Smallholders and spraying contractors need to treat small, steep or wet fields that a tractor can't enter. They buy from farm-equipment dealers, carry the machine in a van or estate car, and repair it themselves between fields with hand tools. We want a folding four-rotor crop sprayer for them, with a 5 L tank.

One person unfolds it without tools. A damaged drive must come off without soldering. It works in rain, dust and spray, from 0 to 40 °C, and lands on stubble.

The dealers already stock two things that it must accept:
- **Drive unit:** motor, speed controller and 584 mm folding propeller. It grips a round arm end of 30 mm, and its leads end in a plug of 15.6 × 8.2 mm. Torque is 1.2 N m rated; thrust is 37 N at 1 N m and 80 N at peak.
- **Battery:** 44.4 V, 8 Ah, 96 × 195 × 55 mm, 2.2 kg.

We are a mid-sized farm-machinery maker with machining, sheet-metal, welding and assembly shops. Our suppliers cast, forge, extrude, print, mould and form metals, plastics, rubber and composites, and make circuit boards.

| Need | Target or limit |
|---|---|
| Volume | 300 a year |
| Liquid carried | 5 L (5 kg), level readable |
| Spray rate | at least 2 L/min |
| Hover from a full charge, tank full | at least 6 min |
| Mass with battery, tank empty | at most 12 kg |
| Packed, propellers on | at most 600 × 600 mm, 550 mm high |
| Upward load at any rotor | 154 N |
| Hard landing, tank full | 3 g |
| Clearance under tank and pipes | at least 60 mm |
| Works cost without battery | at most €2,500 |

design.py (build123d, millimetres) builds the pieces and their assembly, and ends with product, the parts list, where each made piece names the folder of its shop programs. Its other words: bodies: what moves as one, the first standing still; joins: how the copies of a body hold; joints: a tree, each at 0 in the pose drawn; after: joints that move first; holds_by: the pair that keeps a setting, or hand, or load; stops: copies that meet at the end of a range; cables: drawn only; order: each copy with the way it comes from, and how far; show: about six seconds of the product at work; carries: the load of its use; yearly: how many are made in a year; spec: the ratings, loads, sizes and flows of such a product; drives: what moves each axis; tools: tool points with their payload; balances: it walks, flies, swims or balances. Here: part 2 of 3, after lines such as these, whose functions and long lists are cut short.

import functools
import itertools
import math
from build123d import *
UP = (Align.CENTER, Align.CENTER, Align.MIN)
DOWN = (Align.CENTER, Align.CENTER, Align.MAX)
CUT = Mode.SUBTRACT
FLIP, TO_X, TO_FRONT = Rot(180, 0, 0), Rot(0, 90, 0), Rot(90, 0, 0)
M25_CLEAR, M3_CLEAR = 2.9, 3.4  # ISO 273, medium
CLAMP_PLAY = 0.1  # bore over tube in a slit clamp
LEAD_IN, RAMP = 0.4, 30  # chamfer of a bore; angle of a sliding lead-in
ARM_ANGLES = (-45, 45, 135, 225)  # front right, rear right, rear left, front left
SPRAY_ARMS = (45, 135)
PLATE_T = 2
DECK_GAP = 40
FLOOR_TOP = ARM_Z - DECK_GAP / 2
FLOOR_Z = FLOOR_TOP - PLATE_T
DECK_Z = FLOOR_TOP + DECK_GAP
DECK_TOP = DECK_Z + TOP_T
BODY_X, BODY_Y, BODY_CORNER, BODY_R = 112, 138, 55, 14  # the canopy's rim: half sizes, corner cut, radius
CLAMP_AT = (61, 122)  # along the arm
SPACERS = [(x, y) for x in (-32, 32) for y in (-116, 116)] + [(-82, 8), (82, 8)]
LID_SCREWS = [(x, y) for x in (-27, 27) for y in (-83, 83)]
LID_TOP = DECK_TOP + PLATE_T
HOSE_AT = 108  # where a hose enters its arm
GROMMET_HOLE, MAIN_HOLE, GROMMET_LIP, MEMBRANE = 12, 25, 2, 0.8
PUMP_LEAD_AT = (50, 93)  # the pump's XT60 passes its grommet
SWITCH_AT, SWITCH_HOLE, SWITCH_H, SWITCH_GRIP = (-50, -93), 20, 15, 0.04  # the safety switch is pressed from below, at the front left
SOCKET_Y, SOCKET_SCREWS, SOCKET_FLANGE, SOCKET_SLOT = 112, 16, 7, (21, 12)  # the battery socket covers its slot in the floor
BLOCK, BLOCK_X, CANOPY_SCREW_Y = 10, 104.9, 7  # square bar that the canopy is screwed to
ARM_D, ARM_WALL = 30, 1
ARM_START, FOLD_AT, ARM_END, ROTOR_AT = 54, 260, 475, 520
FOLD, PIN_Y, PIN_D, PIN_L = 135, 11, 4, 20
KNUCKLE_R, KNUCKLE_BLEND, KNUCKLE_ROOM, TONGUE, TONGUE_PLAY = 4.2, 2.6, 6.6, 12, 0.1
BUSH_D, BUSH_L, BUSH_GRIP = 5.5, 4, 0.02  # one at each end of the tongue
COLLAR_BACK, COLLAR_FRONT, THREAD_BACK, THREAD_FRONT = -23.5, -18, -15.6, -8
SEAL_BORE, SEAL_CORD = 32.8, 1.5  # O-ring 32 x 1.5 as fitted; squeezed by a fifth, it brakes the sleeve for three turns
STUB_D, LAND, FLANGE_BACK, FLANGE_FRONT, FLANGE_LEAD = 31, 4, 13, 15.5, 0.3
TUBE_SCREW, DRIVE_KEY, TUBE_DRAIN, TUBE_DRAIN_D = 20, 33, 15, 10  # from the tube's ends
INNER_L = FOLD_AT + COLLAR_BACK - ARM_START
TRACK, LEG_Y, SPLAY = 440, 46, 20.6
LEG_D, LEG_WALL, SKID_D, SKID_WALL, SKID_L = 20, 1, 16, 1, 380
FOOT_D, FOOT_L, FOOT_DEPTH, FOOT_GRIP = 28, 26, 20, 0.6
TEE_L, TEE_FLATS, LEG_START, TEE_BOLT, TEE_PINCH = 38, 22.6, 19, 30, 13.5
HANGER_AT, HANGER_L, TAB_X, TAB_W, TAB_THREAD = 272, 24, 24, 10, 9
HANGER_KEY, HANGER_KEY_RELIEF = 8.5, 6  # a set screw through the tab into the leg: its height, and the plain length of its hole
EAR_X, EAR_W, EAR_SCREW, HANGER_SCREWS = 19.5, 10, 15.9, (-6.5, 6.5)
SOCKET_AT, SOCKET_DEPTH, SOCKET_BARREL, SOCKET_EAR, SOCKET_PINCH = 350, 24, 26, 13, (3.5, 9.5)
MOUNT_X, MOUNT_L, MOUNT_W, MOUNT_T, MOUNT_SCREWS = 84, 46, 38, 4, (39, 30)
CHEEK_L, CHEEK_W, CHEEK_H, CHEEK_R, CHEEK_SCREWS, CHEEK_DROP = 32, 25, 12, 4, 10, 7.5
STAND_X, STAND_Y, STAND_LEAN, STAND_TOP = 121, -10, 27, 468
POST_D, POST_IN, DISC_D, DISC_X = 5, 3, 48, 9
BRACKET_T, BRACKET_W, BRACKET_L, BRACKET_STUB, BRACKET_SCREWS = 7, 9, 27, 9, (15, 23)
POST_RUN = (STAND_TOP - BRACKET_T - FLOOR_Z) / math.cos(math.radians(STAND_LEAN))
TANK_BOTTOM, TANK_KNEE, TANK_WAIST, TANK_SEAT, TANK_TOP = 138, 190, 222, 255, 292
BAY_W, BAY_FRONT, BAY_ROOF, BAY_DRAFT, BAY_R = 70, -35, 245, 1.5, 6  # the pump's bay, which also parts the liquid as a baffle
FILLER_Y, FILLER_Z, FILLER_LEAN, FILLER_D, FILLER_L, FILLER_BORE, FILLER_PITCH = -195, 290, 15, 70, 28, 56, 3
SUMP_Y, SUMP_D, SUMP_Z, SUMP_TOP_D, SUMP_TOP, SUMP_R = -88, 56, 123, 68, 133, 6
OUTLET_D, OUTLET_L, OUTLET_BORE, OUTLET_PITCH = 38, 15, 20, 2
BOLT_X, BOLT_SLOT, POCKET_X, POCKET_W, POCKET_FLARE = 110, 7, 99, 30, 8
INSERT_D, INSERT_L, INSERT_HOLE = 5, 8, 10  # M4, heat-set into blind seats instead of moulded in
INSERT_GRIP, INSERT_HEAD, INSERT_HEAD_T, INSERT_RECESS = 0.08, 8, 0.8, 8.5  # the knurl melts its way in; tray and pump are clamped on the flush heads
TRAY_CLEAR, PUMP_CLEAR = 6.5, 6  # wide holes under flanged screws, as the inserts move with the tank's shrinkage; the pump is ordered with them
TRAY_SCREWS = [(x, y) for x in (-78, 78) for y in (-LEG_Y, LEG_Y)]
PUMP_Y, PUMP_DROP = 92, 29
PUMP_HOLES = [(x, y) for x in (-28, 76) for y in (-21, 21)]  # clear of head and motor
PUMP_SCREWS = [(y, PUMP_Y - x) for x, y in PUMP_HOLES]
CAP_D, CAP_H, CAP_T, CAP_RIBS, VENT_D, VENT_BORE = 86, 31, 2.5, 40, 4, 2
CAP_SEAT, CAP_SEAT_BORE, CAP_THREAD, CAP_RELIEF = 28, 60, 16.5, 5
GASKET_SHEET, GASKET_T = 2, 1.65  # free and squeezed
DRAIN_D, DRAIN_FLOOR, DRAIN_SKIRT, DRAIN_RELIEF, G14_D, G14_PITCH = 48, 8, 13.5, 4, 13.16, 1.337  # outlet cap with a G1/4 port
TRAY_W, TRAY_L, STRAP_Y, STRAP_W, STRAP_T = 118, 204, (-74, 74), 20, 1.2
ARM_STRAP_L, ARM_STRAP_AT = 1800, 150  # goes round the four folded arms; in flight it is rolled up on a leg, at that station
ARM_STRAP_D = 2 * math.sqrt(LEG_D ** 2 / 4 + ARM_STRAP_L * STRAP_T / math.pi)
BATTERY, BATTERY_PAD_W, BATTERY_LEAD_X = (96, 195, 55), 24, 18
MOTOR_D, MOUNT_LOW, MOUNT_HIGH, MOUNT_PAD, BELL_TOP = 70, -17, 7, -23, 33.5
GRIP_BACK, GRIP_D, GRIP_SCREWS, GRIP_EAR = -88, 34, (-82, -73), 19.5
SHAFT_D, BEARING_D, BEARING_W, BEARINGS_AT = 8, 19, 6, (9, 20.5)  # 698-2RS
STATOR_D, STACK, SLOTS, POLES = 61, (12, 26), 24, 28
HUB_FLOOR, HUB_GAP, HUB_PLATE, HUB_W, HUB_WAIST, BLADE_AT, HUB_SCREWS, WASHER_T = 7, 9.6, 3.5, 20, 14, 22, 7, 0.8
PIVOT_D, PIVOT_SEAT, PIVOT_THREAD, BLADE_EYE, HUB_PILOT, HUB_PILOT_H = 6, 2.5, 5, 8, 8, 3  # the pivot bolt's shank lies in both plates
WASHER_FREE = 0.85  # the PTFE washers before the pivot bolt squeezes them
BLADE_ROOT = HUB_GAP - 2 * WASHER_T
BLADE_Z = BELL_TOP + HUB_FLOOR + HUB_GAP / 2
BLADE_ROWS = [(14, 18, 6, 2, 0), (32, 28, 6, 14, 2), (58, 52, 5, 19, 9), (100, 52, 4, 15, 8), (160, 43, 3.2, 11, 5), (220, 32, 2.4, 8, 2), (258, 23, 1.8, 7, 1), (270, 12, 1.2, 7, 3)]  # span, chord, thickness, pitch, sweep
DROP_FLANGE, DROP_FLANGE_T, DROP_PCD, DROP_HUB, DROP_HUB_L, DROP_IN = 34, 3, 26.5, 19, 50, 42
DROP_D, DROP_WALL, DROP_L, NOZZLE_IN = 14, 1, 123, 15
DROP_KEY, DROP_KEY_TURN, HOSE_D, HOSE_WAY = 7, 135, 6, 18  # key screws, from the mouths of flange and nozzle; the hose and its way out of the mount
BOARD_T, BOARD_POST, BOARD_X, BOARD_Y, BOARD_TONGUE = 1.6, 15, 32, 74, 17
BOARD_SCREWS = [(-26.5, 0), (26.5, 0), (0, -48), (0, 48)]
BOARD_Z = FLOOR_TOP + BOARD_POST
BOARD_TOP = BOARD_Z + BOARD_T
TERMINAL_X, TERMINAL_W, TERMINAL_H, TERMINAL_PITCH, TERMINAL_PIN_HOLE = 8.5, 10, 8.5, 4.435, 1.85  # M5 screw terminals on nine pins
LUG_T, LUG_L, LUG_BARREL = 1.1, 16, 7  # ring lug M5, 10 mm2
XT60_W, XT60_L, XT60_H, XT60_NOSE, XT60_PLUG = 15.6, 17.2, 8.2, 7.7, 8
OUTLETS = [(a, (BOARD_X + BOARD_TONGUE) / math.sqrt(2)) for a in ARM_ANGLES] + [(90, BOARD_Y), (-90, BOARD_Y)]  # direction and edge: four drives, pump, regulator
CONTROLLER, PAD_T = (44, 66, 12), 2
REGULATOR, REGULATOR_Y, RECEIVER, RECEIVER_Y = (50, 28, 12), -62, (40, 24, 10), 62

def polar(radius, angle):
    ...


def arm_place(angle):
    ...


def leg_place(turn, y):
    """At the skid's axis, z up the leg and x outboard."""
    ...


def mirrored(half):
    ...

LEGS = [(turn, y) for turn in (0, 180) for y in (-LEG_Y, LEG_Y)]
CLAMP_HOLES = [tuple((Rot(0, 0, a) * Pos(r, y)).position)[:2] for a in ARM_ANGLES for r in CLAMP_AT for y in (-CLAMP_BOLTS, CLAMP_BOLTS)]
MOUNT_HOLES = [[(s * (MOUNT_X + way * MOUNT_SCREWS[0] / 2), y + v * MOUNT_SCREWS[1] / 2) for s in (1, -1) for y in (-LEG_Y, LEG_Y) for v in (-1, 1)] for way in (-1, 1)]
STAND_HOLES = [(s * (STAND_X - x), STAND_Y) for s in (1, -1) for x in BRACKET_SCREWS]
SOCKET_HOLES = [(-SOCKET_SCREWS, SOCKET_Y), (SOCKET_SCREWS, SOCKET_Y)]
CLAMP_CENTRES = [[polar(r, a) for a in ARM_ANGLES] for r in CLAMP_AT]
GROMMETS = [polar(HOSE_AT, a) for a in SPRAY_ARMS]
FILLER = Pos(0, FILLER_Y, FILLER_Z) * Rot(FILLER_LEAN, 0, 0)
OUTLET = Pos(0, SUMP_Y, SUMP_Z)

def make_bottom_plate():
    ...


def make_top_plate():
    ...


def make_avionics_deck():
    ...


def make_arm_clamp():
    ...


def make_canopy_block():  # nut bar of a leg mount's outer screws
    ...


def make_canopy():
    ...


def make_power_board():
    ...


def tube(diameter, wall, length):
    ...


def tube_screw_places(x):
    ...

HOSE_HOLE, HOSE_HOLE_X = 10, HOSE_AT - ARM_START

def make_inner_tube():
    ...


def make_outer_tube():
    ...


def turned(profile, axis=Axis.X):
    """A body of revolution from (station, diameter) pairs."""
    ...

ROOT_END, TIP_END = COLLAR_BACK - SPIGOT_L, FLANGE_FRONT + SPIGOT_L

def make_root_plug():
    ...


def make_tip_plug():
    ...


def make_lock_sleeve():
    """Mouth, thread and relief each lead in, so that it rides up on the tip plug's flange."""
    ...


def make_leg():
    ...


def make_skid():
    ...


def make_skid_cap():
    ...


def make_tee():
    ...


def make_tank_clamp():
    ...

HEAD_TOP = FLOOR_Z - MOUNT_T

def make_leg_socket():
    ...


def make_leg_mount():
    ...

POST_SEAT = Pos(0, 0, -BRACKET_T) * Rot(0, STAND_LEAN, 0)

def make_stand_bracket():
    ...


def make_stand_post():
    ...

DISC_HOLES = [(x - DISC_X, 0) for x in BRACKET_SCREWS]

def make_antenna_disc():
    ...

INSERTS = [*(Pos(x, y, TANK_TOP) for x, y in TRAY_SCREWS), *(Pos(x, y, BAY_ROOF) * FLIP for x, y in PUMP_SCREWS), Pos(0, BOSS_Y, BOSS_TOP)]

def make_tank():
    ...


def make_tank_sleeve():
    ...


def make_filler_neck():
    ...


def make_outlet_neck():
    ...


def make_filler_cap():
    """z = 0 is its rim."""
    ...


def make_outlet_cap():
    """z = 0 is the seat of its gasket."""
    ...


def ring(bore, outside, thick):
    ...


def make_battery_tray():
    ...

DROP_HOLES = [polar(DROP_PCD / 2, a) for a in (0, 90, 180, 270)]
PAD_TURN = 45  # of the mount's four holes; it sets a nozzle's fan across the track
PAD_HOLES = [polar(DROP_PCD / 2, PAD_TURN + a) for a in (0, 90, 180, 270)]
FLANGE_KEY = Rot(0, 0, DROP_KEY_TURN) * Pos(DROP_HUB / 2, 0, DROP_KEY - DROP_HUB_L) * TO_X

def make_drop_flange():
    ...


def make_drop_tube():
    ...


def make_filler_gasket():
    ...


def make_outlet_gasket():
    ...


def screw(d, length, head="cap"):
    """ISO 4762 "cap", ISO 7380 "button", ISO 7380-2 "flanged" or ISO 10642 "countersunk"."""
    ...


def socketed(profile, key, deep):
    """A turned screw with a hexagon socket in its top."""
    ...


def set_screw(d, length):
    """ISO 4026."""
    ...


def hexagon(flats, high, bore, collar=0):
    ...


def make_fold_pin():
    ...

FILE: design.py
def make_insert():
    knurl = INSERT_D + INSERT_GRIP
    return turned([(0, 4), (0, INSERT_HEAD), (-INSERT_HEAD_T, INSERT_HEAD), (-INSERT_HEAD_T, knurl), (-INSERT_L, knurl), (-INSERT_L, 4)], Axis.Z)


def make_o_ring():
    with BuildPart() as part:
        Torus((SEAL_BORE + SEAL_CORD) / 2, SEAL_CORD / 2)
    return part.part


def grommet(hole, bore, outside, long, wide):
    """Blind; its membrane is pierced, and closes on what passes it."""
    with BuildPart() as part:
        with Locations((0, 0, -GROMMET_LIP), (0, 0, PLATE_T)):
            Cylinder(outside / 2, GROMMET_LIP, align=UP)
        fillet(part.edges().filter_by(GeomType.CIRCLE), 0.4 * GROMMET_LIP)
        Cylinder(hole / 2, PLATE_T, align=UP)
        with Locations((0, 0, PLATE_T + GROMMET_LIP - MEMBRANE)):
            Cylinder(bore / 2, PLATE_T + 2 * GROMMET_LIP, align=DOWN, mode=CUT)
        with BuildSketch():
            SlotOverall(long, wide) if long > wide else Circle(wide / 2)
        extrude(amount=PLATE_T + GROMMET_LIP, mode=CUT)
    return part.part


def arm_grommet(bore):  # as it lies in the inner tube's wall
    with BuildPart() as part:
        Cylinder(HOSE_HOLE / 2 + GROMMET_LIP, ARM_D, align=DOWN)
        with Locations((-HOSE_HOLE_X, 0, 0)):
            add(tube(ARM_D + 2 * GROMMET_LIP, ARM_WALL + 2 * GROMMET_LIP, INNER_L), mode=Mode.INTERSECT)
        fillet(part.edges().filter_by(lambda e: e.length > 2 * ARM_WALL + 2 * GROMMET_LIP), 0.9 * GROMMET_LIP)
        with Locations((-HOSE_HOLE_X, 0, 0)):
            add(make_inner_tube(), mode=CUT)
        if bore:
            Cylinder(bore / 2, ARM_D, align=DOWN, mode=CUT)
    return part.part


def make_hose_bush():  # seals on the hose
    seat, end = DROP_D - 2 * DROP_WALL + 0.3, DROP_IN - DROP_HUB_L
    return turned([(2, HOSE_D), (2, 16), (0, 16), (0, seat), (end + 1, seat), (end, seat - 1), (end, HOSE_D)], Axis.Z)


def make_drive_bung():
    return turned([(-1.5, 0), (-1.5, HOSE_WAY + 3), (0, HOSE_WAY + 3), (0, HOSE_WAY + 0.4), (7, HOSE_WAY + 0.4), (8, HOSE_WAY - 1), (8, HOSE_WAY - 4), (0.5, HOSE_WAY - 4), (0.5, 0)], Axis.Z)


def cable_tie(first, second):
    """Drawn tight round two things of those diameters; the second lies at -y of the first."""
    with BuildSketch() as bundle:
        Circle(first / 2)
        with Locations((0, -(first + second) / 2)):
            Circle(second / 2)
        Polygon(*mirrored([(first / 2, 0), (second / 2, -(first + second) / 2)])[::-1], align=None)
    with BuildPart() as tie:
        with BuildSketch():
            add(bundle)
            offset(amount=1)
            with Locations((0, first / 2)):
                Rectangle(5, 3.6, align=(Align.CENTER, Align.MIN))
            add(bundle, mode=CUT)
        extrude(amount=2.5)
    return tie.part


def block(size, radius):
    with BuildPart() as part:
        with BuildSketch():
            RectangleRounded(size[0], size[1], radius)
        extrude(amount=size[2])
    return part.part


# ---------------------------------------------------------------- bought drive: mount, speed controller and outrunner

GRIP_PLACES = [(x, y) for x in GRIP_SCREWS for y in (-GRIP_EAR, GRIP_EAR)]
GRIP_TOP, ROOM_D, ROOM, LAMP_X, POST_TUBE, MOUNT_SEAM = 5, 62, (-14, 4), 45, 26, -8
GRIP_KEY = Pos(ARM_END - ROTOR_AT - DRIVE_KEY, 0, 19)


def make_drive_mount():
    with BuildPart() as mount:
        with Locations((0, 0, MOUNT_LOW)):
            Cylinder(MOTOR_D / 2, MOUNT_HIGH - MOUNT_LOW, align=UP)
        chamfer(mount.edges().filter_by(GeomType.CIRCLE), 1.2)
        with Locations((0, 0, MOUNT_SEAM)):  # seam of the finned cover
            add(ring(MOTOR_D - 1, MOTOR_D, 0.6), mode=CUT)
        with BuildSketch(Plane.XY.offset(MOUNT_LOW)):  # cooling fins and the pad for a drop tube
            with GridLocations(6, 0, 10, 1):
                Rectangle(2, MOTOR_D)
            Circle(MOTOR_D / 2 - 3, mode=Mode.INTERSECT)
        extrude(amount=-4)
        with Locations((0, 0, MOUNT_PAD)):
            Cylinder(DROP_FLANGE / 2, MOUNT_LOW - MOUNT_PAD, align=UP)
        add(turned([(GRIP_BACK, 0), (GRIP_BACK, GRIP_D + 1), (GRIP_BACK + 2, GRIP_D + 1), (GRIP_BACK + 2, GRIP_D - 1), (-36, GRIP_D - 1), (-36, 0)]))
        with Locations((-32, 0, (MOUNT_LOW + MOUNT_HIGH) / 2)):
            Box(14, 30, MOUNT_HIGH - MOUNT_LOW - 2)
        with Locations((sum(GRIP_SCREWS) / 2, 0)):
            Box(17, 2 * GRIP_EAR + 7, 2 * GRIP_TOP)
        with Locations((-52, 0)), GridLocations(4, 0, 8, 1):  # ribs along the neck; the last three run round it
            Box(1.6, GRIP_D + 5, 20)
        with Locations((-42, 0)), GridLocations(4, 0, 3, 1):
            Cylinder(GRIP_D / 2 + 2.5, 1.6, rotation=(0, 90, 0))
        with Locations(GRIP_KEY):
            Cylinder(3.5, GRIP_TOP, align=DOWN)
        with BuildSketch(Plane.XZ):  # lamp housing
            Polygon((LAMP_X - 16, MOUNT_LOW), (LAMP_X - 2, MOUNT_LOW), (LAMP_X, MOUNT_LOW + 2), (LAMP_X, -1), (LAMP_X - 9, MOUNT_HIGH - 1.5), (LAMP_X - 16, MOUNT_HIGH - 1.5), align=None)
        extrude(amount=15, both=True)
        with Locations((LAMP_X - 2, 0, -6)):
            Box(4, 20, 7, mode=CUT)
        add(turned([(GRIP_BACK, 0), (GRIP_BACK, ARM_D + 1), (GRIP_BACK + 0.5, ARM_D + CLAMP_PLAY), (ARM_END - ROTOR_AT, ARM_D + CLAMP_PLAY), (ARM_END - ROTOR_AT, 0)]), mode=CUT)
        with Locations((GRIP_BACK, 0)):
            Box(42, 60, 1, mode=CUT)
        with Locations((-36, 0, -4)):  # cable way
            Box(20, 20, 14, mode=CUT)
        with Locations((0, 0, ROOM[0])):
            Cylinder(ROOM_D / 2, ROOM[1] - ROOM[0], align=UP, mode=CUT)
            Cylinder(HOSE_WAY / 2, -MOUNT_PAD, align=DOWN, mode=CUT)
        with Locations(GRIP_KEY):
            Cylinder(1.5, ARM_D / 2, align=DOWN, mode=CUT)
        with Locations((ARM_END - ROTOR_AT - TUBE_DRAIN, 0)):  # lets the arm drain
            Cylinder(1, ARM_D, align=DOWN, mode=CUT)
        with Locations((0, 0, MOUNT_HIGH)):  # bearing tube
            Cylinder(POST_TUBE / 2, BEARINGS_AT[1] + BEARING_W - MOUNT_HIGH, align=UP)
            Cylinder(BEARING_D / 2 - 1.5, BELL_TOP, align=UP, mode=CUT)
        with Locations(*((0, 0, z) for z in BEARINGS_AT)):
            Cylinder(BEARING_D / 2, BEARING_W, align=UP, mode=CUT)
        with Locations(*GRIP_PLACES):
            Cylinder(1.5, GRIP_TOP, align=DOWN, mode=CUT)
            Cylinder(M3_CLEAR / 2, GRIP_TOP, align=UP, mode=CUT)
        with Locations(*((x, y, MOUNT_PAD) for x, y in PAD_HOLES)):
            Cylinder(1.5, 7, align=UP, mode=CUT)
    return mount.part


def make_speed_controller():  # potted
    with BuildPart() as board:
        with Locations((0, 0, ROOM[1])):
            Cylinder(ROOM_D / 2 - 3, 5, align=DOWN)
        with Locations((-19, -7.5, -4), (-19, 7.5, -4)):  # terminals
            Box(6, 7, 7)
        with Locations((14, -11, -5), (14, 11, -5)):  # capacitors
            Cylinder(5, 18, rotation=(0, 90, 0))
    return board.part


def make_motor_stator():
    with BuildPart() as stator:
        with BuildSketch(Plane.XY.offset(STACK[0])):
            Circle(STATOR_D / 2)
            Circle(POST_TUBE / 2 + 0.02, mode=CUT)
            with PolarLocations(STATOR_D / 2 - 5, SLOTS):
                Rectangle(12, 3, mode=CUT)
        extrude(amount=STACK[1] - STACK[0])
    return stator.part


def make_motor_winding():
    with BuildPart() as winding:
        with Locations((0, 0, STACK[0] - 3)):
            add(ring(STATOR_D - 20, STATOR_D - 4, STACK[1] - STACK[0] + 6))
        add(make_motor_stator(), mode=CUT)
    return winding.part


def make_motor_bell():
    low, high, can = MOUNT_HIGH + 0.6, BEARINGS_AT[1] + BEARING_W, MOTOR_D - 1
    with BuildPart() as bell:
        add(turned([(low, 0), (low, SHAFT_D + 3), (BEARINGS_AT[0] - 0.05, SHAFT_D + 3), (BEARINGS_AT[0] - 0.05, SHAFT_D), (high, SHAFT_D), (high, SHAFT_D + 3), (high + 0.8, SHAFT_D + 3), (high + 0.8, 22),
                    (BELL_TOP - 3, 28), (BELL_TOP - 3, can - 3), (low, can - 3), (low, can), (BELL_TOP - 7, can), (BELL_TOP - 6.5, can - 1), (BELL_TOP - 6, can + 1), (BELL_TOP - 2, can + 1),
                    (BELL_TOP, can - 4), (BELL_TOP, HUB_PILOT), (BELL_TOP + HUB_PILOT_H - 0.5, HUB_PILOT), (BELL_TOP + HUB_PILOT_H, HUB_PILOT - 1), (BELL_TOP + HUB_PILOT_H, 0)], Axis.Z))
        with Locations((0, 0, BELL_TOP - 3)), PolarLocations(can / 2, 10):  # vents
            Box(8, 16, 2, align=DOWN, mode=CUT)
        with BuildSketch(Plane.XY.offset(STACK[0])):  # magnets
            with PolarLocations(STATOR_D / 2 + 1.8, POLES):
                Rectangle(2.6, 5.5)
        extrude(amount=STACK[1] - STACK[0])
        with Locations((0, -HUB_SCREWS, BELL_TOP), (0, HUB_SCREWS, BELL_TOP)):
            Cylinder(1.5, 5.8, align=DOWN, mode=CUT)
    return bell.part


HUB_H = HUB_FLOOR + HUB_GAP + HUB_PLATE
PIVOT_L = HUB_PLATE + HUB_GAP + PIVOT_SEAT


def make_propeller_hub():
    with BuildPart() as hub:
        with BuildSketch() as plan:
            Rectangle(HUB_WAIST, 2 * BLADE_AT)
            with GridLocations(0, 2 * BLADE_AT, 1, 2):
                Circle(HUB_W / 2)
            fillet([v for v in plan.vertices() if abs(abs(v.X) - HUB_WAIST / 2) < 1e-4], 3)
        extrude(amount=HUB_H)
        with Locations(*((0, way * (BLADE_AT + HUB_W / 2 - 0.2), HUB_FLOOR) for way in (-1, 1))):
            Box(HUB_W, 2 * HUB_W, HUB_GAP, align=UP, mode=CUT)
        Cylinder(HUB_PILOT / 2 + 0.02, HUB_PILOT_H + 0.5, align=UP, mode=CUT)
        with Locations((0, 0, HUB_H)):
            with GridLocations(0, 2 * HUB_SCREWS, 1, 2):
                Hole(1.6)
            with GridLocations(0, 2 * BLADE_AT, 1, 2):
                CounterBoreHole(PIVOT_THREAD / 2, PIVOT_D / 2, PIVOT_L)
    return hub.part


def make_blade_screw():
    """It is tightened home on its shoulder; the washers' thickness sets the blade's friction."""
    shank = PIVOT_D - 0.02
    return socketed([(0.3 - HUB_H, 0), (0.3 - HUB_H, PIVOT_THREAD - 0.8), (0.7 - HUB_H, PIVOT_THREAD), (-PIVOT_L, PIVOT_THREAD), (-PIVOT_L, shank), (0, shank), (0, 10), (2, 10), (2.5, 9), (2.5, 0)], 3, 2.5)


def blade(hand):
    """Pivot at the origin, span along x; hand 1 turns anticlockwise."""
    foil = [(0.5, 0), (0.42, 0.42), (0.15, 0.62), (-0.2, 0.42), (-0.5, 0.05)]
    belly = [(-0.5, -0.05), (-0.2, -0.2), (0.15, -0.38), (0.42, -0.3), (0.5, 0)]
    with BuildPart() as part:
        for span, chord, thick, pitch, sweep in BLADE_ROWS:
            with BuildSketch(Plane.YZ.offset(span).rotated((hand * pitch, 0, 0))):
                with BuildLine():
                    back, front = ([(hand * (u * chord - sweep), v * thick) for u, v in side] for side in (foil, belly))
                    Spline(*back)
                    Line(back[-1], front[0])
                    Spline(*front)
                make_face()
        loft(ruled=True)
        with BuildSketch():
            Circle(HUB_W / 2)
            Rectangle(BLADE_ROWS[0][0] + 3, HUB_W, align=(Align.MIN, Align.CENTER))
        extrude(amount=BLADE_ROOT / 2, both=True)
        Cylinder(BLADE_EYE / 2, BLADE_ROOT, mode=CUT)
    return part.part


# ---------------------------------------------------------------- bought spray gear

NOZZLE_L, NOZZLE_CAP, NOZZLE_PLAY = 52, 20, 0.06
ORIFICE = 1.2  # size 04
NOZZLE_KEY = Rot(0, 0, DROP_KEY_TURN) * Pos(11.6, 0, -DROP_KEY) * TO_X
FITTING_L, FITTING_THREAD, HOSE_IN = 19, 4.5, 15


def make_nozzle_body():
    """Its fan spreads along x."""
    with BuildPart() as body:
        add(turned([(0, 0), (0, 19), (-2, 19), (-2, 18), (-12, 18), (-13, 22), (-16, 22), (-17, 16), (-44, 16), (-45, 19), (-NOZZLE_L, 19), (-NOZZLE_L, 14), (-NOZZLE_L - 12, 14), (-NOZZLE_L - 12, 0)], Axis.Z))
        with Locations(Pos(0, 0, -29) * Rot(0, 0, 180)):  # anti-drip valve with its ribbed cap
            add(turned([(-9, 0), (-9, 16), (-6, 21), (10, 21), (10, 28), (22, 28), (24, 24), (24, 0)]))
            with Locations(*(Rot(a, 0, 0) * Pos(16, 0, 14) for a in range(30, 390, 60))):
                Box(12, 2, 3)
            Box(21, 1.6, 26)  # ribs across its back
            Box(21, 16, 1.6)
        with Locations(NOZZLE_KEY):
            Cylinder(3.5, 4, align=DOWN)
            Cylinder(1.5, DROP_D / 2, align=DOWN, mode=CUT)
        CounterSinkHole((DROP_D + NOZZLE_PLAY) / 2, DROP_D / 2 + LEAD_IN, NOZZLE_IN, 90)
        Cylinder(3, NOZZLE_IN + FITTING_THREAD + 2, align=DOWN, mode=CUT)  # M6 inlet
        Cylinder(2, 2 * NOZZLE_L, align=DOWN, mode=CUT)
    return body.part


def make_nozzle_fitting():
    """Its collet and O-ring hold and seal the hose; the release ring stands clear of the nozzle's socket."""
    stop = FITTING_L - HOSE_IN
    return turned([(-FITTING_THREAD, 3.5), (-FITTING_THREAD, 5), (0.5 - FITTING_THREAD, 6), (0, 6), (0, 10), (FITTING_L - 3, 10), (FITTING_L - 2.5, 8), (FITTING_L - 1, 8), (FITTING_L - 1, 9.6),
                   (FITTING_L, 9.6), (FITTING_L, HOSE_D + 0.8), (FITTING_L - 0.4, HOSE_D), (stop, HOSE_D), (stop, 3.5)], Axis.Z)


def make_nozzle_cap():
    with BuildPart() as cap:
        Cylinder(13, NOZZLE_CAP, align=DOWN)
        with Locations((0, 0, -3)):
            Box(7, 38, NOZZLE_CAP - 5, align=DOWN)
        fillet(cap.edges().filter_by(Axis.Z).filter_by(lambda e: abs(e.center().Y) > 17), 2.5)
        Cylinder(7, 14, align=DOWN, mode=CUT)
        Cylinder(5, NOZZLE_CAP, align=DOWN, mode=CUT)
    return cap.part


def make_nozzle_tip():
    with BuildPart() as tip:
        add(turned([(-12, 5), (-12, 14), (-14, 14), (-14, 10), (-NOZZLE_CAP - 2, 10), (-NOZZLE_CAP - 4, 6), (-NOZZLE_CAP - 4, ORIFICE), (-NOZZLE_CAP - 1, ORIFICE), (-NOZZLE_CAP, 5)], Axis.Z))
        with BuildSketch(Plane.YZ):  # the slot that spreads the fan
            Polygon((0, -NOZZLE_CAP - 2.2), (-0.8, -NOZZLE_CAP - 4), (0.8, -NOZZLE_CAP - 4), align=None)
        extrude(amount=5, both=True, mode=CUT)
    return tip.part


PUMP_BEARING, PUMP_BEARINGS_AT = (6, 13, 5), (20, 60)  # 686-2RS
PORT, PORT_Y, PORT_D, STEM_IN, STEM_GRIP, METER_L, METER_GAP, BRANCH = 36, 11, 8, 10, 0.04, 38, 2, 20


def make_pump_case():
    """Its shaft lies along x; both push-in ports point down, the inlet at -y."""
    with BuildPart() as case:
        with BuildSketch(Plane.YZ):
            RectangleRounded(50, 50, 10)
        extrude(amount=20, both=True)
        add(turned([(-26, 0), (-26, 30), (-20, 38), (20, 38), (20, 48), (66, 48), (70, 42), (70, 0)]))
        with GridLocations(0, 2 * PORT_Y, 1, 2):
            Cylinder(7.5, PORT, align=DOWN)
        (first, _), *_, (last, side) = PUMP_HOLES
        with Locations(((first + last) / 2, 0, PUMP_DROP)):  # foot
            Box(last - first + 10, 2 * side + 10, 3, align=DOWN)
            Box(80, 24, 8, align=DOWN)
        with Locations(*((x, y, PUMP_DROP) for x, y in PUMP_HOLES)):
            Hole(PUMP_CLEAR / 2, 3)
        add(turned([(8, 0), (8, 24), (18, 24), (18, 10), (26, 10), (26, 42), (59, 42), (59, 10), (66, 10), (66, 2), (70, 2), (70, 0)]), mode=CUT)  # motor room and its breather
        with Locations(*(Pos(x, 0, 0) * TO_X for x in PUMP_BEARINGS_AT)):
            Cylinder(PUMP_BEARING[1] / 2, PUMP_BEARING[2], align=UP, mode=CUT)
        with GridLocations(0, 2 * PORT_Y, 1, 2):
            Cylinder(PORT_D / 2, PORT, align=DOWN, mode=CUT)
        Box(PORT_D + 2, 2 * PORT_Y + PORT_D + 2, PORT_D, mode=CUT)  # valve room
    return case.part


def make_pump_rotor():
    with BuildPart() as rotor:
        add(turned([(9, 0), (9, 5.98), (25, 5.98), (25, 8), (28, 8), (28, 40), (58, 40), (58, 8), (60, 8), (60, 5.98), (65, 5.98), (65, 0)]))
        with Locations((13, 1.5, 0)):  # eccentric
            Cylinder(9, 7, rotation=(0, 90, 0))
    return rotor.part

def make_flow_meter():
    """x = 0 at the pump's mouth."""
    with BuildPart() as meter:
        add(turned([(-METER_GAP, 0), (-METER_GAP, 14), (-METER_L, 14), (-METER_L, 0)]))
        with Locations((-METER_L / 2 + 2, 0)):
            Cylinder(14, 22)
        add(turned([(0, 0), (0, PORT_D), (-STEM_IN, PORT_D), (-STEM_IN, 5.5), (STEM_IN - METER_L, 5.5), (STEM_IN - METER_L, PORT_D), (-METER_L, PORT_D), (-METER_L, 0)]), mode=CUT)
    return meter.part


def make_hose_tee():
    with BuildPart() as tee:
        add(turned([(-STEM_IN, 0), (-STEM_IN, PORT_D + STEM_GRIP), (0, PORT_D + STEM_GRIP), (0, 12), (12, 12), (12, 0)]))
        with Locations((12, 0)):
            Cylinder(6.5, 2 * BRANCH, rotation=(90, 0, 0))
            Cylinder(3.1, 2 * BRANCH, rotation=(90, 0, 0), mode=CUT)
        add(turned([(-STEM_IN, 0), (-STEM_IN, 5.5), (12, 5.5), (12, 0)]), mode=CUT)
    return tee.part


ELBOW_AXIS, ELBOW_REACH, ELBOW_STOP, ELBOW_THREAD = 15.5, 23.5, 5, 7
ELBOW_Z, ELBOW_TURN = SUMP_Z - OUTLET_L - GASKET_T - DRAIN_FLOOR - ELBOW_AXIS, math.degrees(math.atan2(PORT_Y, PUMP_Y - SUMP_Y))  # it points at the pump's inlet


def make_outlet_elbow():
    with BuildPart() as elbow:
        add(hexagon(16, 5.5, 5.6))
        add(turned([(-ELBOW_THREAD, 0), (-ELBOW_THREAD, G14_D - 1.6), (0.8 - ELBOW_THREAD, G14_D), (0, G14_D), (0, 14), (ELBOW_AXIS + 7.5, 14), (ELBOW_AXIS + 7.5, 0)], Axis.Z))
        with Locations((0, 0, ELBOW_AXIS)):
            add(turned([(0, 0), (0, 13), (8, 13), (9, 14.6), (ELBOW_REACH - 2.5, 14.6), (ELBOW_REACH - 2.5, 12), (ELBOW_REACH, 12), (ELBOW_REACH, 0)]))
            add(turned([(0, 0), (0, 5), (ELBOW_STOP, 5), (ELBOW_STOP, PORT_D), (ELBOW_REACH, PORT_D), (ELBOW_REACH, 0)]), mode=CUT)
            with Locations((0, 0, 3)):
                Cylinder(2.8, 30, align=DOWN, mode=CUT)
    return elbow.part


def make_inlet_hose():
    """From the elbow's socket back and up into the pump; x = 0 at the elbow's stop."""
    run, rise, bend = math.hypot(PORT_Y, PUMP_Y - SUMP_Y) - ELBOW_STOP, BAY_ROOF - PUMP_DROP - PORT + STEM_IN - ELBOW_Z, 40
    with BuildPart() as hose:
        with BuildLine(Plane.XZ):
            FilletPolyline((0, 0), (2 * bend, 0), (run, rise - bend), (run, rise), radius=bend)
        with BuildSketch(Plane.YZ):
            Circle((PORT_D + STEM_GRIP) / 2)
            Circle(5.5 / 2, mode=CUT)
        sweep()
    return hose.part


def make_strainer():
    with BuildPart() as basket:
        add(turned([(1, FILLER_BORE + 5), (0, FILLER_BORE + 5), (0, FILLER_BORE - 0.6), (-34, FILLER_BORE - 12), (-34, 0), (-33, 0), (-33, FILLER_BORE - 14), (1, FILLER_BORE - 3)], Axis.Z))
        with Locations((0, 0, -34)), GridLocations(6, 0, 5, 1):
            Box(2, 28, 4, mode=CUT)
    return basket.part


def make_vent_valve():
    return turned([(-CAP_T - 1, VENT_BORE), (-CAP_T - 1, VENT_D + 1), (-CAP_T, VENT_D + 3), (-CAP_T, VENT_D), (0, VENT_D), (0, 9), (0.6, 8), (0.6, VENT_BORE)], Axis.Z)


# ---------------------------------------------------------------- bought electrics

def make_battery():
    with BuildPart() as pack:
        Box(*BATTERY, align=UP)
        fillet(pack.edges().filter_by(Axis.Y), 4)
    return pack.part


def strap_loop(wide, over=0):
    """Round pack and tray, and round whatever lies that thick on them."""
    high = BATTERY[2] + PAD_T + PLATE_T
    with BuildPart() as strap:
        with BuildSketch(Plane.XZ):
            with Locations((0, high / 2)):
                RectangleRounded(wide + 2 * STRAP_T, high + 2 * (over + STRAP_T), 1 + STRAP_T)
                RectangleRounded(wide, high + 2 * over, 1, mode=CUT)
        extrude(amount=STRAP_W / 2, both=True)
    return strap.part


MAIN_PLUG, SOCKET_BOOT = (22, 20, 13), 4


def make_battery_socket():
    wide, long, high = MAIN_PLUG
    with BuildPart() as socket:
        Box(wide, long, high, align=DOWN)
        with BuildSketch():
            SlotCenterToCenter(2 * SOCKET_SCREWS, 9)
            with GridLocations(2 * SOCKET_SCREWS, 0, 2, 1):
                Circle(1.5, mode=CUT)
        extrude(amount=-SOCKET_FLANGE)
        with BuildSketch():  # potted boot, from which its two leads rise
            SlotOverall(SOCKET_SLOT[0] - 0.4, SOCKET_SLOT[1] - 0.4)
        extrude(amount=SOCKET_BOOT)
        with Locations((0, long / 2, -high / 2)):
            Box(wide - 3, 20, high - 4, mode=CUT)
    return socket.part


def make_battery_plug():
    wide, long, high = MAIN_PLUG
    with BuildPart() as plug:
        with Locations((0, long, -high / 2 - 0.3)):
            Box(wide, long, high - 0.6)
        with Locations((0, long / 2, -high / 2)):
            Box(wide - 2.96, 19, high - 3.96)
    return plug.part


def make_battery_terminal():
    with BuildPart() as terminal:
        Box(TERMINAL_W, TERMINAL_W, TERMINAL_H, align=UP)
        with Locations((0, 0, TERMINAL_H)):
            Hole(2.5, TERMINAL_H - 0.8)
    return terminal.part


def make_battery_lug():
    with BuildPart() as lug:
        with BuildSketch():
            Circle(TERMINAL_W / 2)
            Rectangle(LUG_BARREL - 2, LUG_L, align=(Align.CENTER, Align.MIN))
            Circle(2.65, mode=CUT)
        extrude(amount=LUG_T)
        with BuildSketch(Plane.XZ.offset(-LUG_L)):
            with Locations((0, LUG_BARREL / 2 + 0.1)):
                Circle(LUG_BARREL / 2)
                Circle(2.25, mode=CUT)
        extrude(amount=LUG_L / 2)
    return lug.part


def xt60_key(margin):
    """The XT60's keyed section."""
    with BuildSketch(Plane.YZ) as key:
        with Locations((0, XT60_H / 2)):
            Rectangle(XT60_W - 2 * margin, XT60_H - 2 * margin)
        chamfer(key.vertices().group_by(Axis.X)[0], 2.4 - margin / 2)
    return key.sketch


def make_board_socket():
    with BuildPart() as socket:
        extrude(Pos(-XT60_L, 0, 0) * xt60_key(0), XT60_L - XT60_NOSE)
        extrude(xt60_key(0.88), -XT60_NOSE)
    return socket.part


def make_lead_plug():
    with BuildPart() as plug:
        extrude(Pos(-XT60_NOSE, 0, 0) * xt60_key(0), XT60_NOSE + XT60_PLUG)
        extrude(xt60_key(0.9), -XT60_NOSE, mode=CUT)
    return plug.part


def make_safety_switch():
    """Pushed in from below until its sprung sides grip; z = 0 is the floor's underside."""
    grip, body = SWITCH_HOLE + SWITCH_GRIP, SWITCH_HOLE - 1
    return turned([(-5, 0), (-5, 14), (-2, 15), (-2, 23), (0, 23), (0, grip), (PLATE_T, grip), (PLATE_T, body), (SWITCH_H, body), (SWITCH_H, 0)], Axis.Z)


def make_flight_controller():
    with BuildPart() as case:
        add(block(CONTROLLER, 4))
        chamfer(case.edges().group_by(Axis.Z)[-1], 1.5)
        with Locations((0, 0, CONTROLLER[2] / 2)), GridLocations(CONTROLLER[0], 9, 2, 5):  # keyed sockets
            Box(5, 7, 5, mode=CUT)
    return case.part


PUCK_D, PUCK_H = 60, 16


def make_antenna():
    with BuildPart() as puck:
        with BuildSketch(Plane.XZ):
            with BuildLine():
                Polyline((PUCK_D / 2 - 12, PUCK_H - 1), (PUCK_D / 2 - 12.5, PUCK_H - 0.3), (0, PUCK_H), (0, 0), (DISC_D / 2, 0), (DISC_D / 2 + 1, 2))
                Spline((DISC_D / 2 + 1, 2), (PUCK_D / 2, 7), (PUCK_D / 2 - 5, PUCK_H - 3.5), (PUCK_D / 2 - 12, PUCK_H - 1))
            make_face()
        revolve(axis=Axis.Z)
        with Locations((0, 1 - PUCK_D / 2, 7)):  # cable boot
            Cylinder(2.5, 8, rotation=(90, 0, 0))
    return puck.part


def make_antenna_pad():
    with BuildPart() as pad:
        Cylinder(DISC_D / 2 - 2, PAD_T, align=UP)
        with Locations(*DISC_HOLES):
            Cylinder(3.2, PAD_T, align=UP, mode=CUT)
    return pad.part


# ---------------------------------------------------------------- places

ARMS = [arm_place(a) for a in ARM_ANGLES]
FOLDS = [arm * Pos(FOLD_AT, 0, 0) for arm in ARMS]
DRIVES = [arm * Pos(ROTOR_AT, 0, 0) for arm in ARMS]
HANDS = (-1, 1, -1, 1)  # diagonal rotors turn alike
DROPS = [drive * Pos(0, 0, MOUNT_PAD) * Rot(0, 0, math.copysign(PAD_TURN, a - 90)) for drive, a in zip(DRIVES, ARM_ANGLES) if a in SPRAY_ARMS]
DRY_ARMS = [a for a in ARM_ANGLES if a not in SPRAY_ARMS]
NOZZLES = [drop * Pos(0, 0, DROP_IN - DROP_HUB_L - DROP_L + NOZZLE_IN) for drop in DROPS]
BLADES = [[drive * Rot(0, 0, a) * Pos(BLADE_AT, 0, BLADE_Z) for a in (90, -90)] for drive in DRIVES]
LEG_PLACES = [leg_place(turn, y) for turn, y in LEGS]
MOUNTS = [Pos(way * MOUNT_X, way * y, HEAD_TOP) * Rot(0, 0, 180 * (way * y > 0)) for way in (1, -1) for y in (-LEG_Y, LEG_Y)]
UPRIGHTS = [Rot(0, 0, turn) * Pos(0, y) for turn, y in LEGS]
FEET = [Pos(0, STAND_Y) * Rot(0, 0, turn) * Pos(STAND_X, 0, FLOOR_Z - BRACKET_T) * Rot(0, 180, 0) for turn in (0, 180)]
HEADS = [Pos(0, STAND_Y) * Rot(0, 0, turn) * Pos(STAND_X + POST_RUN * math.sin(math.radians(STAND_LEAN)), 0, STAND_TOP) for turn in (0, 180)]
PUCKS = [Pos((head * Pos(DISC_X, 0, PLATE_T + PAD_T)).position) for head in HEADS]
PUMP = Pos(0, PUMP_Y, BAY_ROOF - PUMP_DROP) * Rot(0, 0, -90)
METER = PUMP * Pos(0, PORT_Y, -PORT) * Rot(0, -90, 0)
HOSE_TEE = METER * Pos(-METER_L, 0, 0) * Rot(0, 0, 180)
LUGS = [Pos(way * TERMINAL_X, 0, BOARD_TOP + TERMINAL_H) for way in (1, -1)]
DRAIN = OUTLET * Pos(0, 0, -OUTLET_L - GASKET_T)
ELBOW = DRAIN * Pos(0, 0, -DRAIN_FLOOR) * Rot(0, 0, 90 + ELBOW_TURN) * FLIP
POST_TIES = [Pos((head * POST_SEAT * Pos(0, 0, -POST_RUN / 2)).position) * Rot(0, way * STAND_LEAN, 0) for head, way in zip(HEADS, (1, -1))]
CAP = FILLER * Pos(0, 0, FILLER_L + GASKET_T - CAP_SEAT)
CANOPY_SCREW_X = BODY_X + 0.06

if __name__ == "__main__":
    bottom_plate, top_plate, arm_clamp, canopy_block, canopy = make_bottom_plate(), make_top_plate(), make_arm_clamp(), make_canopy_block(), make_canopy()
    inner_tube, outer_tube, root_plug, tip_plug, lock_sleeve = make_inner_tube(), make_outer_tube(), make_root_plug(), make_tip_plug(), make_lock_sleeve()
    leg, skid, skid_cap, tee, tank_clamp, leg_socket, leg_mount = make_leg(), make_skid(), make_skid_cap(), make_tee(), make_tank_clamp(), make_leg_socket(), make_leg_mount()
    bracket, post, disc, antenna, antenna_pad = make_stand_bracket(), make_stand_post(), make_antenna_disc(), make_antenna(), make_antenna_pad()
    drive_mount, controller, stator, winding, bell, hub = make_drive_mount(), make_speed_controller(), make_motor_stator(), make_motor_winding(), make_motor_bell(), make_propeller_hub()
    bearing, lens, blade_cw, blade_ccw = ring(SHAFT_D + 0.02, BEARING_D, BEARING_W), block((4, 20, 7), 0.5), blade(-1), blade(1)
    drop_flange, drop_tube, nozzle_body, nozzle_cap, nozzle_tip = make_drop_flange(), make_drop_tube(), make_nozzle_body(), make_nozzle_cap(), make_nozzle_tip()
    board_socket, lead_plug, strap, pump_bearing = make_board_socket(), make_lead_plug(), strap_loop(BATTERY[0]), ring(*PUMP_BEARING)
    fold_pin, fold_bush, o_ring, small_grommet = make_fold_pin(), ring(PIN_D + 0.04, BUSH_D + BUSH_GRIP, BUSH_L), make_o_ring(), grommet(GROMMET_HOLE, 8, 16, HOSE_D, HOSE_D)
    battery_pad = block((BATTERY[0] - 6, BATTERY_PAD_W, PAD_T), 3)
    hose_grommet, arm_blank, hose_bush, post_tie, tank_sleeve = arm_grommet(HOSE_D), arm_grommet(0), make_hose_bush(), cable_tie(POST_D, 3), make_tank_sleeve()
    blade_screw, blade_bush, drive_bung, nozzle_fitting = make_blade_screw(), ring(PIVOT_D + 0.02, BLADE_EYE + 0.04, BLADE_ROOT), make_drive_bung(), make_nozzle_fitting()
    terminal, lug = make_battery_terminal(), make_battery_lug()
    cap_m25x10, cap_m25x20, cap_m25x25, cap_m3x6, cap_m4x40, set_m3x16 = screw(2.5, 10), screw(2.5, 20), screw(2.5, 25), screw(3, 6), screw(4, 40), set_screw(3, 16)
    cap_m3x8, cap_m3x10, cap_m3x12, cap_m3x25, cap_m3x50, flanged_m4x8 = screw(3, 8), screw(3, 10), screw(3, 12), screw(3, 25), screw(3, 50), screw(4, 8, "flanged")
    button_m3x8, button_m3x10, sunk_m3x6 = screw(3, 8, "button"), screw(3, 10, "button"), screw(3, 6, "countersunk")
    button_m3x4, button_m3x6, button_m5x8 = screw(3, 4, "button"), screw(3, 6, "button"), screw(5, 8, "button")
    lock_nut, nut_m3, nut_m25, insert = hexagon(5.5, 2.4, 3, 1.6), hexagon(5.5, 2.4, 3), hexagon(5, 2, 2.5), make_insert()
    spacer, board_post, tank_washer, blade_washer = ring(3, 6, DECK_GAP), ring(3, 6, BOARD_POST), ring(4.3, 12, 1), ring(PIVOT_D + 0.1, 14, WASHER_FREE)

    assembly = Compound(children=[
        Pos(0, 0, FLOOR_Z) * bottom_plate,  # Bottom plate-1
        Pos(0, 0, DECK_Z) * top_plate,  # Top plate-1
        Pos(0, 0, FLOOR_TOP) * canopy,  # Canopy-1
        *[arm * Pos(r, 0, 0) * Rot(half, 0, 90) * Rot(90, 0, 0) * arm_clamp for half in (0, 180) for arm in ARMS for r in CLAMP_AT],  # Arm clamp
        *[Pos(x, y, FLOOR_Z) * FLIP * cap_m3x50 for x, y in CLAMP_HOLES],  # Clamp bolt
        *[Pos(x, y, DECK_TOP) * lock_nut for x, y in CLAMP_HOLES],  # Clamp nut
        *[Pos(x, y, FLOOR_Z) * FLIP * cap_m3x10 for x, y in CLAMP_CENTRES[0]],  # Arm key screw
        *[Pos(x, y) * face * cap_m3x6 for holes, face in ((CLAMP_CENTRES[1], Pos(0, 0, FLOOR_Z) * FLIP), (sum(CLAMP_CENTRES, []), Pos(0, 0, DECK_TOP))) for x, y in holes],  # Clamp screw
        *[Pos(x, y, FLOOR_TOP) * spacer for x, y in SPACERS + LID_SCREWS],  # Spacer
        *[Pos(x, y) * face * button_m3x8 for holes, face in ((SPACERS + LID_SCREWS, Pos(0, 0, FLOOR_Z) * FLIP), (SPACERS, Pos(0, 0, DECK_TOP))) for x, y in holes],  # Spacer screw
        *[place * Pos(BLOCK_X, 0, FLOOR_TOP + BLOCK / 2) * canopy_block for place in UPRIGHTS],  # Canopy block
        *[place * Pos(CANOPY_SCREW_X, math.copysign(CANOPY_SCREW_Y, y), FLOOR_TOP + BLOCK / 2) * TO_X * button_m3x8 for place, (_, y) in zip(UPRIGHTS, LEGS)],  # Canopy screw
        *[Pos(x, y, FLOOR_Z) * small_grommet for x, y in GROMMETS],  # Grommet
        Pos(*PUMP_LEAD_AT, FLOOR_Z) * grommet(MAIN_HOLE, 19, 31, 6.6, 4.1),  # Main grommet-1
        Pos(*PUMP_LEAD_AT, FLOOR_TOP + GROMMET_LIP) * Pos(-1.25, 0) * Rot(0, 0, 90) * cable_tie(4, 2.5),  # Lead tie-1

        *[arm * Pos(ARM_START, 0, 0) * inner_tube for arm in ARMS],  # Inner tube
        *[arm_place(a) * Pos(HOSE_AT, 0, 0) * hose_grommet for a in SPRAY_ARMS],  # Arm grommet
        *[arm_place(a) * Pos(HOSE_AT, 0, 0) * arm_blank for a in DRY_ARMS],  # Arm blank
        *[fold * root_plug for fold in FOLDS],  # Root plug
        *[fold * tip_plug for fold in FOLDS],  # Tip plug
        *[fold * Pos(FLANGE_FRONT, 0, 0) * outer_tube for fold in FOLDS],  # Outer tube
        *[fold * place * sunk_m3x6 for fold in FOLDS for x in (COLLAR_BACK - TUBE_SCREW, FLANGE_FRONT + TUBE_SCREW) for place in tube_screw_places(x)],  # Tube screw
        *[fold * Pos(0, PIN_Y, -PIN_L / 2) * fold_pin for fold in FOLDS],  # Fold pin
        *[fold * Pos(0, PIN_Y, z) * fold_bush for fold in FOLDS for z in (TONGUE / 2 - BUSH_L, -TONGUE / 2)],  # Fold bush
        *[fold * Pos((COLLAR_FRONT + THREAD_BACK) / 2, 0, 0) * TO_X * o_ring for fold in FOLDS],  # Sleeve seal
        *[fold * lock_sleeve for fold in FOLDS],  # Lock sleeve

        *[place * leg_mount for place in MOUNTS],  # Leg mount
        *[Pos(x, y, HEAD_TOP) * FLIP * cap_m3x10 for x, y in MOUNT_HOLES[0]],  # Mount bolt
        *[Pos(x, y, FLOOR_TOP) * nut_m3 for x, y in MOUNT_HOLES[0]],  # Mount nut
        *[Pos(x, y, HEAD_TOP) * FLIP * cap_m3x12 for x, y in MOUNT_HOLES[1]],  # Mount screw
        *[place * Pos(0, 0, SOCKET_AT) * leg_socket for place in LEG_PLACES],  # Leg socket
        *[place * Pos(x, -CHEEK_W / 2, -CHEEK_DROP) * TO_FRONT * cap_m3x25 for place in MOUNTS for x in (-CHEEK_SCREWS, CHEEK_SCREWS)],  # Socket screw
        *[place * Pos(-EAR_SCREW, -EAR_W / 2, SOCKET_AT + z) * TO_FRONT * cap_m25x10 for place in LEG_PLACES for z in SOCKET_PINCH],  # Socket pinch screw
        *[place * Pos(0, 0, LEG_START) * Rot(0, -90, 0) * leg for place in LEG_PLACES],  # Leg
        *[place * Pos(0, 0, HANGER_AT) * tank_clamp for place in LEG_PLACES],  # Tank clamp
        *[place * Pos(EAR_SCREW, -EAR_W / 2, HANGER_AT + z) * TO_FRONT * cap_m25x10 for place in LEG_PLACES for z in HANGER_SCREWS],  # Clamp pinch screw
        *[place * Pos(-TAB_X, 0, HANGER_AT + HANGER_KEY) * Rot(0, -90, 0) * set_m3x16 for place in LEG_PLACES],  # Clamp key screw
        *[place * tee for place in LEG_PLACES],  # Tee
        *[place * Pos(TEE_FLATS / 2, 0, TEE_BOLT) * TO_X * cap_m25x25 for place in LEG_PLACES],  # Tee bolt
        *[place * Pos(-TEE_FLATS / 2, 0, TEE_BOLT) * Rot(0, -90, 0) * nut_m25 for place in LEG_PLACES],  # Tee nut
        *[place * Pos(TEE_FLATS / 2, 0, TEE_PINCH) * TO_X * cap_m25x20 for place in LEG_PLACES],  # Tee pinch screw
        *[Pos(way * TRACK / 2, -SKID_L / 2, FOOT_D / 2) * Rot(0, 0, 90) * skid for way in (1, -1)],  # Skid
        *[Pos(way * TRACK / 2, end * (SKID_L / 2 + FOOT_L - FOOT_DEPTH), FOOT_D / 2) * Rot(90 * end, 0, 0) * skid_cap for way in (1, -1) for end in (-1, 1)],  # Skid cap

        *[place * bracket for place in FEET + HEADS],  # Stand bracket
        *[head * POST_SEAT * Pos(0, 0, -POST_RUN / 2) * post for head in HEADS],  # Stand post
        *[head * Pos(DISC_X, 0, 0) * disc for head in HEADS],  # Antenna disc
        *[Pos(x, y, FLOOR_TOP) * button_m3x8 for x, y in STAND_HOLES],  # Stand screw
        *[head * Pos(x, 0, PLATE_T) * button_m3x8 for head in HEADS for x in BRACKET_SCREWS],  # Disc screw
        *[head * Pos(DISC_X, 0, PLATE_T) * antenna_pad for head in HEADS],  # Antenna pad
        *[place * antenna for place in PUCKS],  # Antenna
        *[place * post_tie for place in POST_TIES],  # Post tie

        make_tank(),  # Tank-1
        FILLER * make_filler_neck(),  # Filler neck-1
        OUTLET * FLIP * make_outlet_neck(),  # Outlet neck-1
        *[place * insert for place in INSERTS],  # Insert
        *[place * Pos(BOLT_X, 0, TANK_SEAT) * TO_X * tank_sleeve for place in UPRIGHTS],  # Tank sleeve
        *[place * Pos(BOLT_X, 0, TANK_WAIST - 1) * tank_washer for place in UPRIGHTS],  # Tank washer
        *[place * Pos(BOLT_X, 0, TANK_WAIST - 1) * FLIP * cap_m4x40 for place in UPRIGHTS],  # Tank bolt
        FILLER * Pos(0, 0, FILLER_L) * make_strainer(),  # Strainer-1
        FILLER * Pos(0, 0, FILLER_L) * make_filler_gasket(),  # Filler gasket-1
        CAP * make_filler_cap(),  # Filler cap-1
        CAP * Pos(0, 0, CAP_H) * make_vent_valve(),  # Vent valve-1
        DRAIN * make_outlet_gasket(),  # Outlet gasket-1
        DRAIN * make_outlet_cap(),  # Outlet cap-1
        ELBOW * make_outlet_elbow(),  # Outlet elbow-1
        PUMP * make_pump_case(),  # Pump case-1
        *[PUMP * Pos(x, 0, 0) * TO_X * pump_bearing for x in PUMP_BEARINGS_AT],  # Pump bearing
        PUMP * make_pump_rotor(),  # Pump rotor-1
        *[Pos(x, y, BAY_ROOF - 3) * FLIP * flanged_m4x8 for x, y in PUMP_SCREWS],  # Pump screw
        METER * Pos(-STEM_IN, 0, 0) * TO_X * ring(5.5, PORT_D + STEM_GRIP, 2 * STEM_IN),  # Meter hose-1
        ELBOW * Pos(ELBOW_STOP, 0, ELBOW_AXIS) * FLIP * make_inlet_hose(),  # Inlet hose-1
        METER * make_flow_meter(),  # Flow meter-1
        HOSE_TEE * make_hose_tee(),  # Hose tee-1
        Pos(0, 0, TANK_TOP) * make_battery_tray(),  # Battery tray-1
        *[Pos(x, y, TANK_TOP + PLATE_T) * flanged_m4x8 for x, y in TRAY_SCREWS],  # Tray screw
        *[Pos(0, y, TANK_TOP + PLATE_T) * battery_pad for y in STRAP_Y],  # Battery pad
        Pos(0, 0, TANK_TOP + PLATE_T + PAD_T) * make_battery(),  # Battery-1
        *[Pos(0, y, TANK_TOP) * strap for y in STRAP_Y],  # Battery strap
        Pos(0, 0, TANK_TOP) * Rot(0, 0, 90) * strap_loop(BATTERY[1], STRAP_T),  # Long strap-1
        LEG_PLACES[0] * Pos(0, 0, ARM_STRAP_AT) * ring(LEG_D + 0.02, ARM_STRAP_D, STRAP_W),  # Arm strap-1

        *[drive * drive_mount for drive in DRIVES],  # Drive mount
        *[drive * controller for drive in DRIVES],  # Speed controller
        *[drive * Pos(LAMP_X - 2, 0, -9.5) * lens for drive in DRIVES],  # Drive lens
        *[drive * stator for drive in DRIVES],  # Motor stator
        *[drive * winding for drive in DRIVES],  # Motor winding
        *[drive * Pos(0, 0, z) * bearing for drive in DRIVES for z in BEARINGS_AT],  # Motor bearing
        *[drive * bell for drive in DRIVES],  # Motor bell
        *[drive * Pos(x, y, GRIP_TOP) * cap_m3x10 for drive in DRIVES for x, y in GRIP_PLACES],  # Drive screw
        *[drive * GRIP_KEY * button_m3x6 for drive in DRIVES],  # Drive key screw
        *[arm_place(a) * Pos(ROTOR_AT, 0, MOUNT_PAD) * drive_bung for a in DRY_ARMS],  # Drive bung
        *[drive * Pos(0, 0, BELL_TOP) * hub for drive in DRIVES],  # Propeller hub
        *[drive * Pos(0, y, BELL_TOP + HUB_H) * cap_m3x25 for drive in DRIVES for y in (-HUB_SCREWS, HUB_SCREWS)],  # Hub screw
        *[place * blade_cw for pair, hand in zip(BLADES, HANDS) if hand < 0 for place in pair],  # Blade CW
        *[place * blade_ccw for pair, hand in zip(BLADES, HANDS) if hand > 0 for place in pair],  # Blade CCW
        *[place * Pos(0, 0, (side * (BLADE_ROOT + WASHER_T) - WASHER_FREE) / 2) * blade_washer for pair in BLADES for place in pair for side in (-1, 1)],  # Blade washer
        *[place * Pos(0, 0, -BLADE_ROOT / 2) * blade_bush for pair in BLADES for place in pair],  # Blade bush
        *[place * Pos(0, 0, HUB_GAP / 2 + HUB_PLATE) * blade_screw for pair in BLADES for place in pair],  # Blade screw
        *[drop * drop_flange for drop in DROPS],  # Drop flange
        *[drop * hose_bush for drop in DROPS],  # Hose bush
        *[drop * Pos(x, y, -DROP_FLANGE_T) * FLIP * cap_m3x8 for drop in DROPS for x, y in DROP_HOLES],  # Drop screw
        *[drop * Pos(0, 0, DROP_IN - DROP_HUB_L) * Rot(0, 0, DROP_KEY_TURN) * TO_X * drop_tube for drop in DROPS],  # Drop tube
        *[drop * FLANGE_KEY * button_m3x4 for drop in DROPS],  # Drop key screw
        *[place * NOZZLE_KEY * button_m3x6 for place in NOZZLES],  # Nozzle screw
        *[place * Pos(0, 0, -NOZZLE_IN) * nozzle_fitting for place in NOZZLES],  # Nozzle fitting
        *[place * nozzle_body for place in NOZZLES],  # Nozzle body
        *[place * Pos(0, 0, -NOZZLE_L) * nozzle_cap for place in NOZZLES],  # Nozzle cap
        *[place * Pos(0, 0, -NOZZLE_L) * nozzle_tip for place in NOZZLES],  # Nozzle tip

        Pos(0, 0, BOARD_Z) * make_power_board(),  # Power board-1
        *[Pos(x, y, FLOOR_TOP) * board_post for x, y in BOARD_SCREWS],  # Board post
        *[Pos(x, y) * face * button_m3x8 for face in (Pos(0, 0, FLOOR_Z) * FLIP, Pos(0, 0, BOARD_TOP)) for x, y in BOARD_SCREWS],  # Board screw
        *[Rot(0, 0, a) * Pos(r, 0, BOARD_TOP) * board_socket for a, r in OUTLETS],  # Board socket
        *[Rot(0, 0, a) * Pos(r, 0, BOARD_TOP) * lead_plug for a, r in OUTLETS],  # Lead plug
        *[place * Pos(0, 0, -TERMINAL_H) * terminal for place in LUGS],  # Battery terminal
        *[place * lug for place in LUGS],  # Battery lug
        *[place * Pos(0, 0, LUG_T) * button_m5x8 for place in LUGS],  # Lug screw
        Pos(0, SOCKET_Y, FLOOR_Z) * make_battery_socket(),  # Battery socket-1
        *[Pos(x, y, FLOOR_TOP) * button_m3x8 for x, y in SOCKET_HOLES],  # Battery socket screw
        Pos(0, SOCKET_Y, FLOOR_Z) * make_battery_plug(),  # Battery plug-1
        Pos(*SWITCH_AT, FLOOR_Z) * make_safety_switch(),  # Safety switch-1
        Pos(0, 0, DECK_TOP) * make_avionics_deck(),  # Avionics deck-1
        *[Pos(x, y, LID_TOP) * button_m3x10 for x, y in LID_SCREWS],  # Deck screw
        Pos(0, 0, LID_TOP) * block((CONTROLLER[0] - 4, CONTROLLER[1] - 4, PAD_T), 3),  # Damping pad-1
        Pos(0, 0, LID_TOP + PAD_T) * make_flight_controller(),  # Flight controller-1

        Pos(0, REGULATOR_Y, LID_TOP) * block(REGULATOR, 3),  # Regulator-1
        Pos(0, RECEIVER_Y, LID_TOP) * block(RECEIVER, 2),  # Receiver-1
    ])


# ---------------------------------------------------------------- cables and hoses

def named(piece, *numbers):
    return [f"{piece}-{n}" for n in numbers]


def every(piece, count):
    return named(piece, *range(1, count + 1))


def share(piece, k, each):
    """The copies of arm or leg k, where each has that many."""
    return named(piece, *range(each * (k - 1) + 1, each * k + 1))


def at(place, x=0, y=0, z=0):
    return [round(v, 3) for v in (place * Pos(x, y, z)).position]


def toward(place, x=0, y=0, z=0):
    return [round(v, 5) for v in ((place * Pos(x, y, z)).position - place.position).normalized()]


def way(body, place, *stops):
    """Points and headings of a cable on one body."""
    return [[body, at(place, *spot), toward(place, *heading)] for spot, heading in stops]


def cable(d, finish, *ways):
    return {"d": d, "finish": finish, "through": [stop for part in ways for stop in part]}


X, Y, Z, BACK_X, BACK_Y, BACK_Z = (1, 0, 0), (0, 1, 0), (0, 0, 1), (-1, 0, 0), (0, -1, 0), (0, 0, -1)
RED, BLACK, WHITE, CLEAR = "#c0281e plastic", "black rubber", "white plastic", "clear"
HERE = Pos()
PLUG_Z, CONTROLLER_Z = BOARD_TOP + XT60_H / 2, LID_TOP + PAD_T + CONTROLLER[2] / 2
LANES = {"plus": (-2.5, 5.3), "minus": (-2.5, -5.3), "signal": (0.5, 0), "hose": (-7, 0)}  # side by side through the fold
DRIVE_LANES = {"plus": (-7.5, -5), "minus": (7.5, -5), "signal": (0, 1), "hose": (0, -5)}  # and into the drive
FOLD_SPAN, TWIST_END, TWIST, TWIST_R, TWIST_STEPS = 45, ARM_END - FOLD_AT - 3, 810, 10.8, 20
TWIST_FLARE, TWIST_RUN_IN = 0.3, 0.08  # shares of its length, at each end


def twisted(lane, t):
    """In the outer tube the lines lie in a loose twist, which pays out the 32 to 42 mm that folding takes."""
    flare = min(min(t, 1 - t) / TWIST_FLARE, 1)
    run = (min(t, TWIST_RUN_IN) ** 2 - max(t + TWIST_RUN_IN - 1, 0) ** 2) / (2 * TWIST_RUN_IN) + max(t - TWIST_RUN_IN, 0)
    straight = (1 - t) * complex(*LANES[lane]) + t * complex(*DRIVE_LANES[lane]) / complex(*polar(1, TWIST))
    spot = straight * (1 + (TWIST_R / abs(straight) - 1) * flare ** 2 * (3 - 2 * flare)) * complex(*polar(1, TWIST * run / (1 - TWIST_RUN_IN)))
    return Vector(FOLD_SPAN + t * (TWIST_END - FOLD_SPAN), spot.real, spot.imag)


def through_arm(k, lane):
    y, z = LANES[lane]
    steps = [n / TWIST_STEPS for n in range(1, TWIST_STEPS)]
    return way("frame", FOLDS[k - 1], ((ROOT_END - 5, y, z), X), ((-FOLD_SPAN, y, z), X)) + way(
        f"arm {k}", FOLDS[k - 1], (twisted(lane, 0), X), *((twisted(lane, t), twisted(lane, t + 0.001) - twisted(lane, t - 0.001)) for t in steps), (twisted(lane, 1), X))
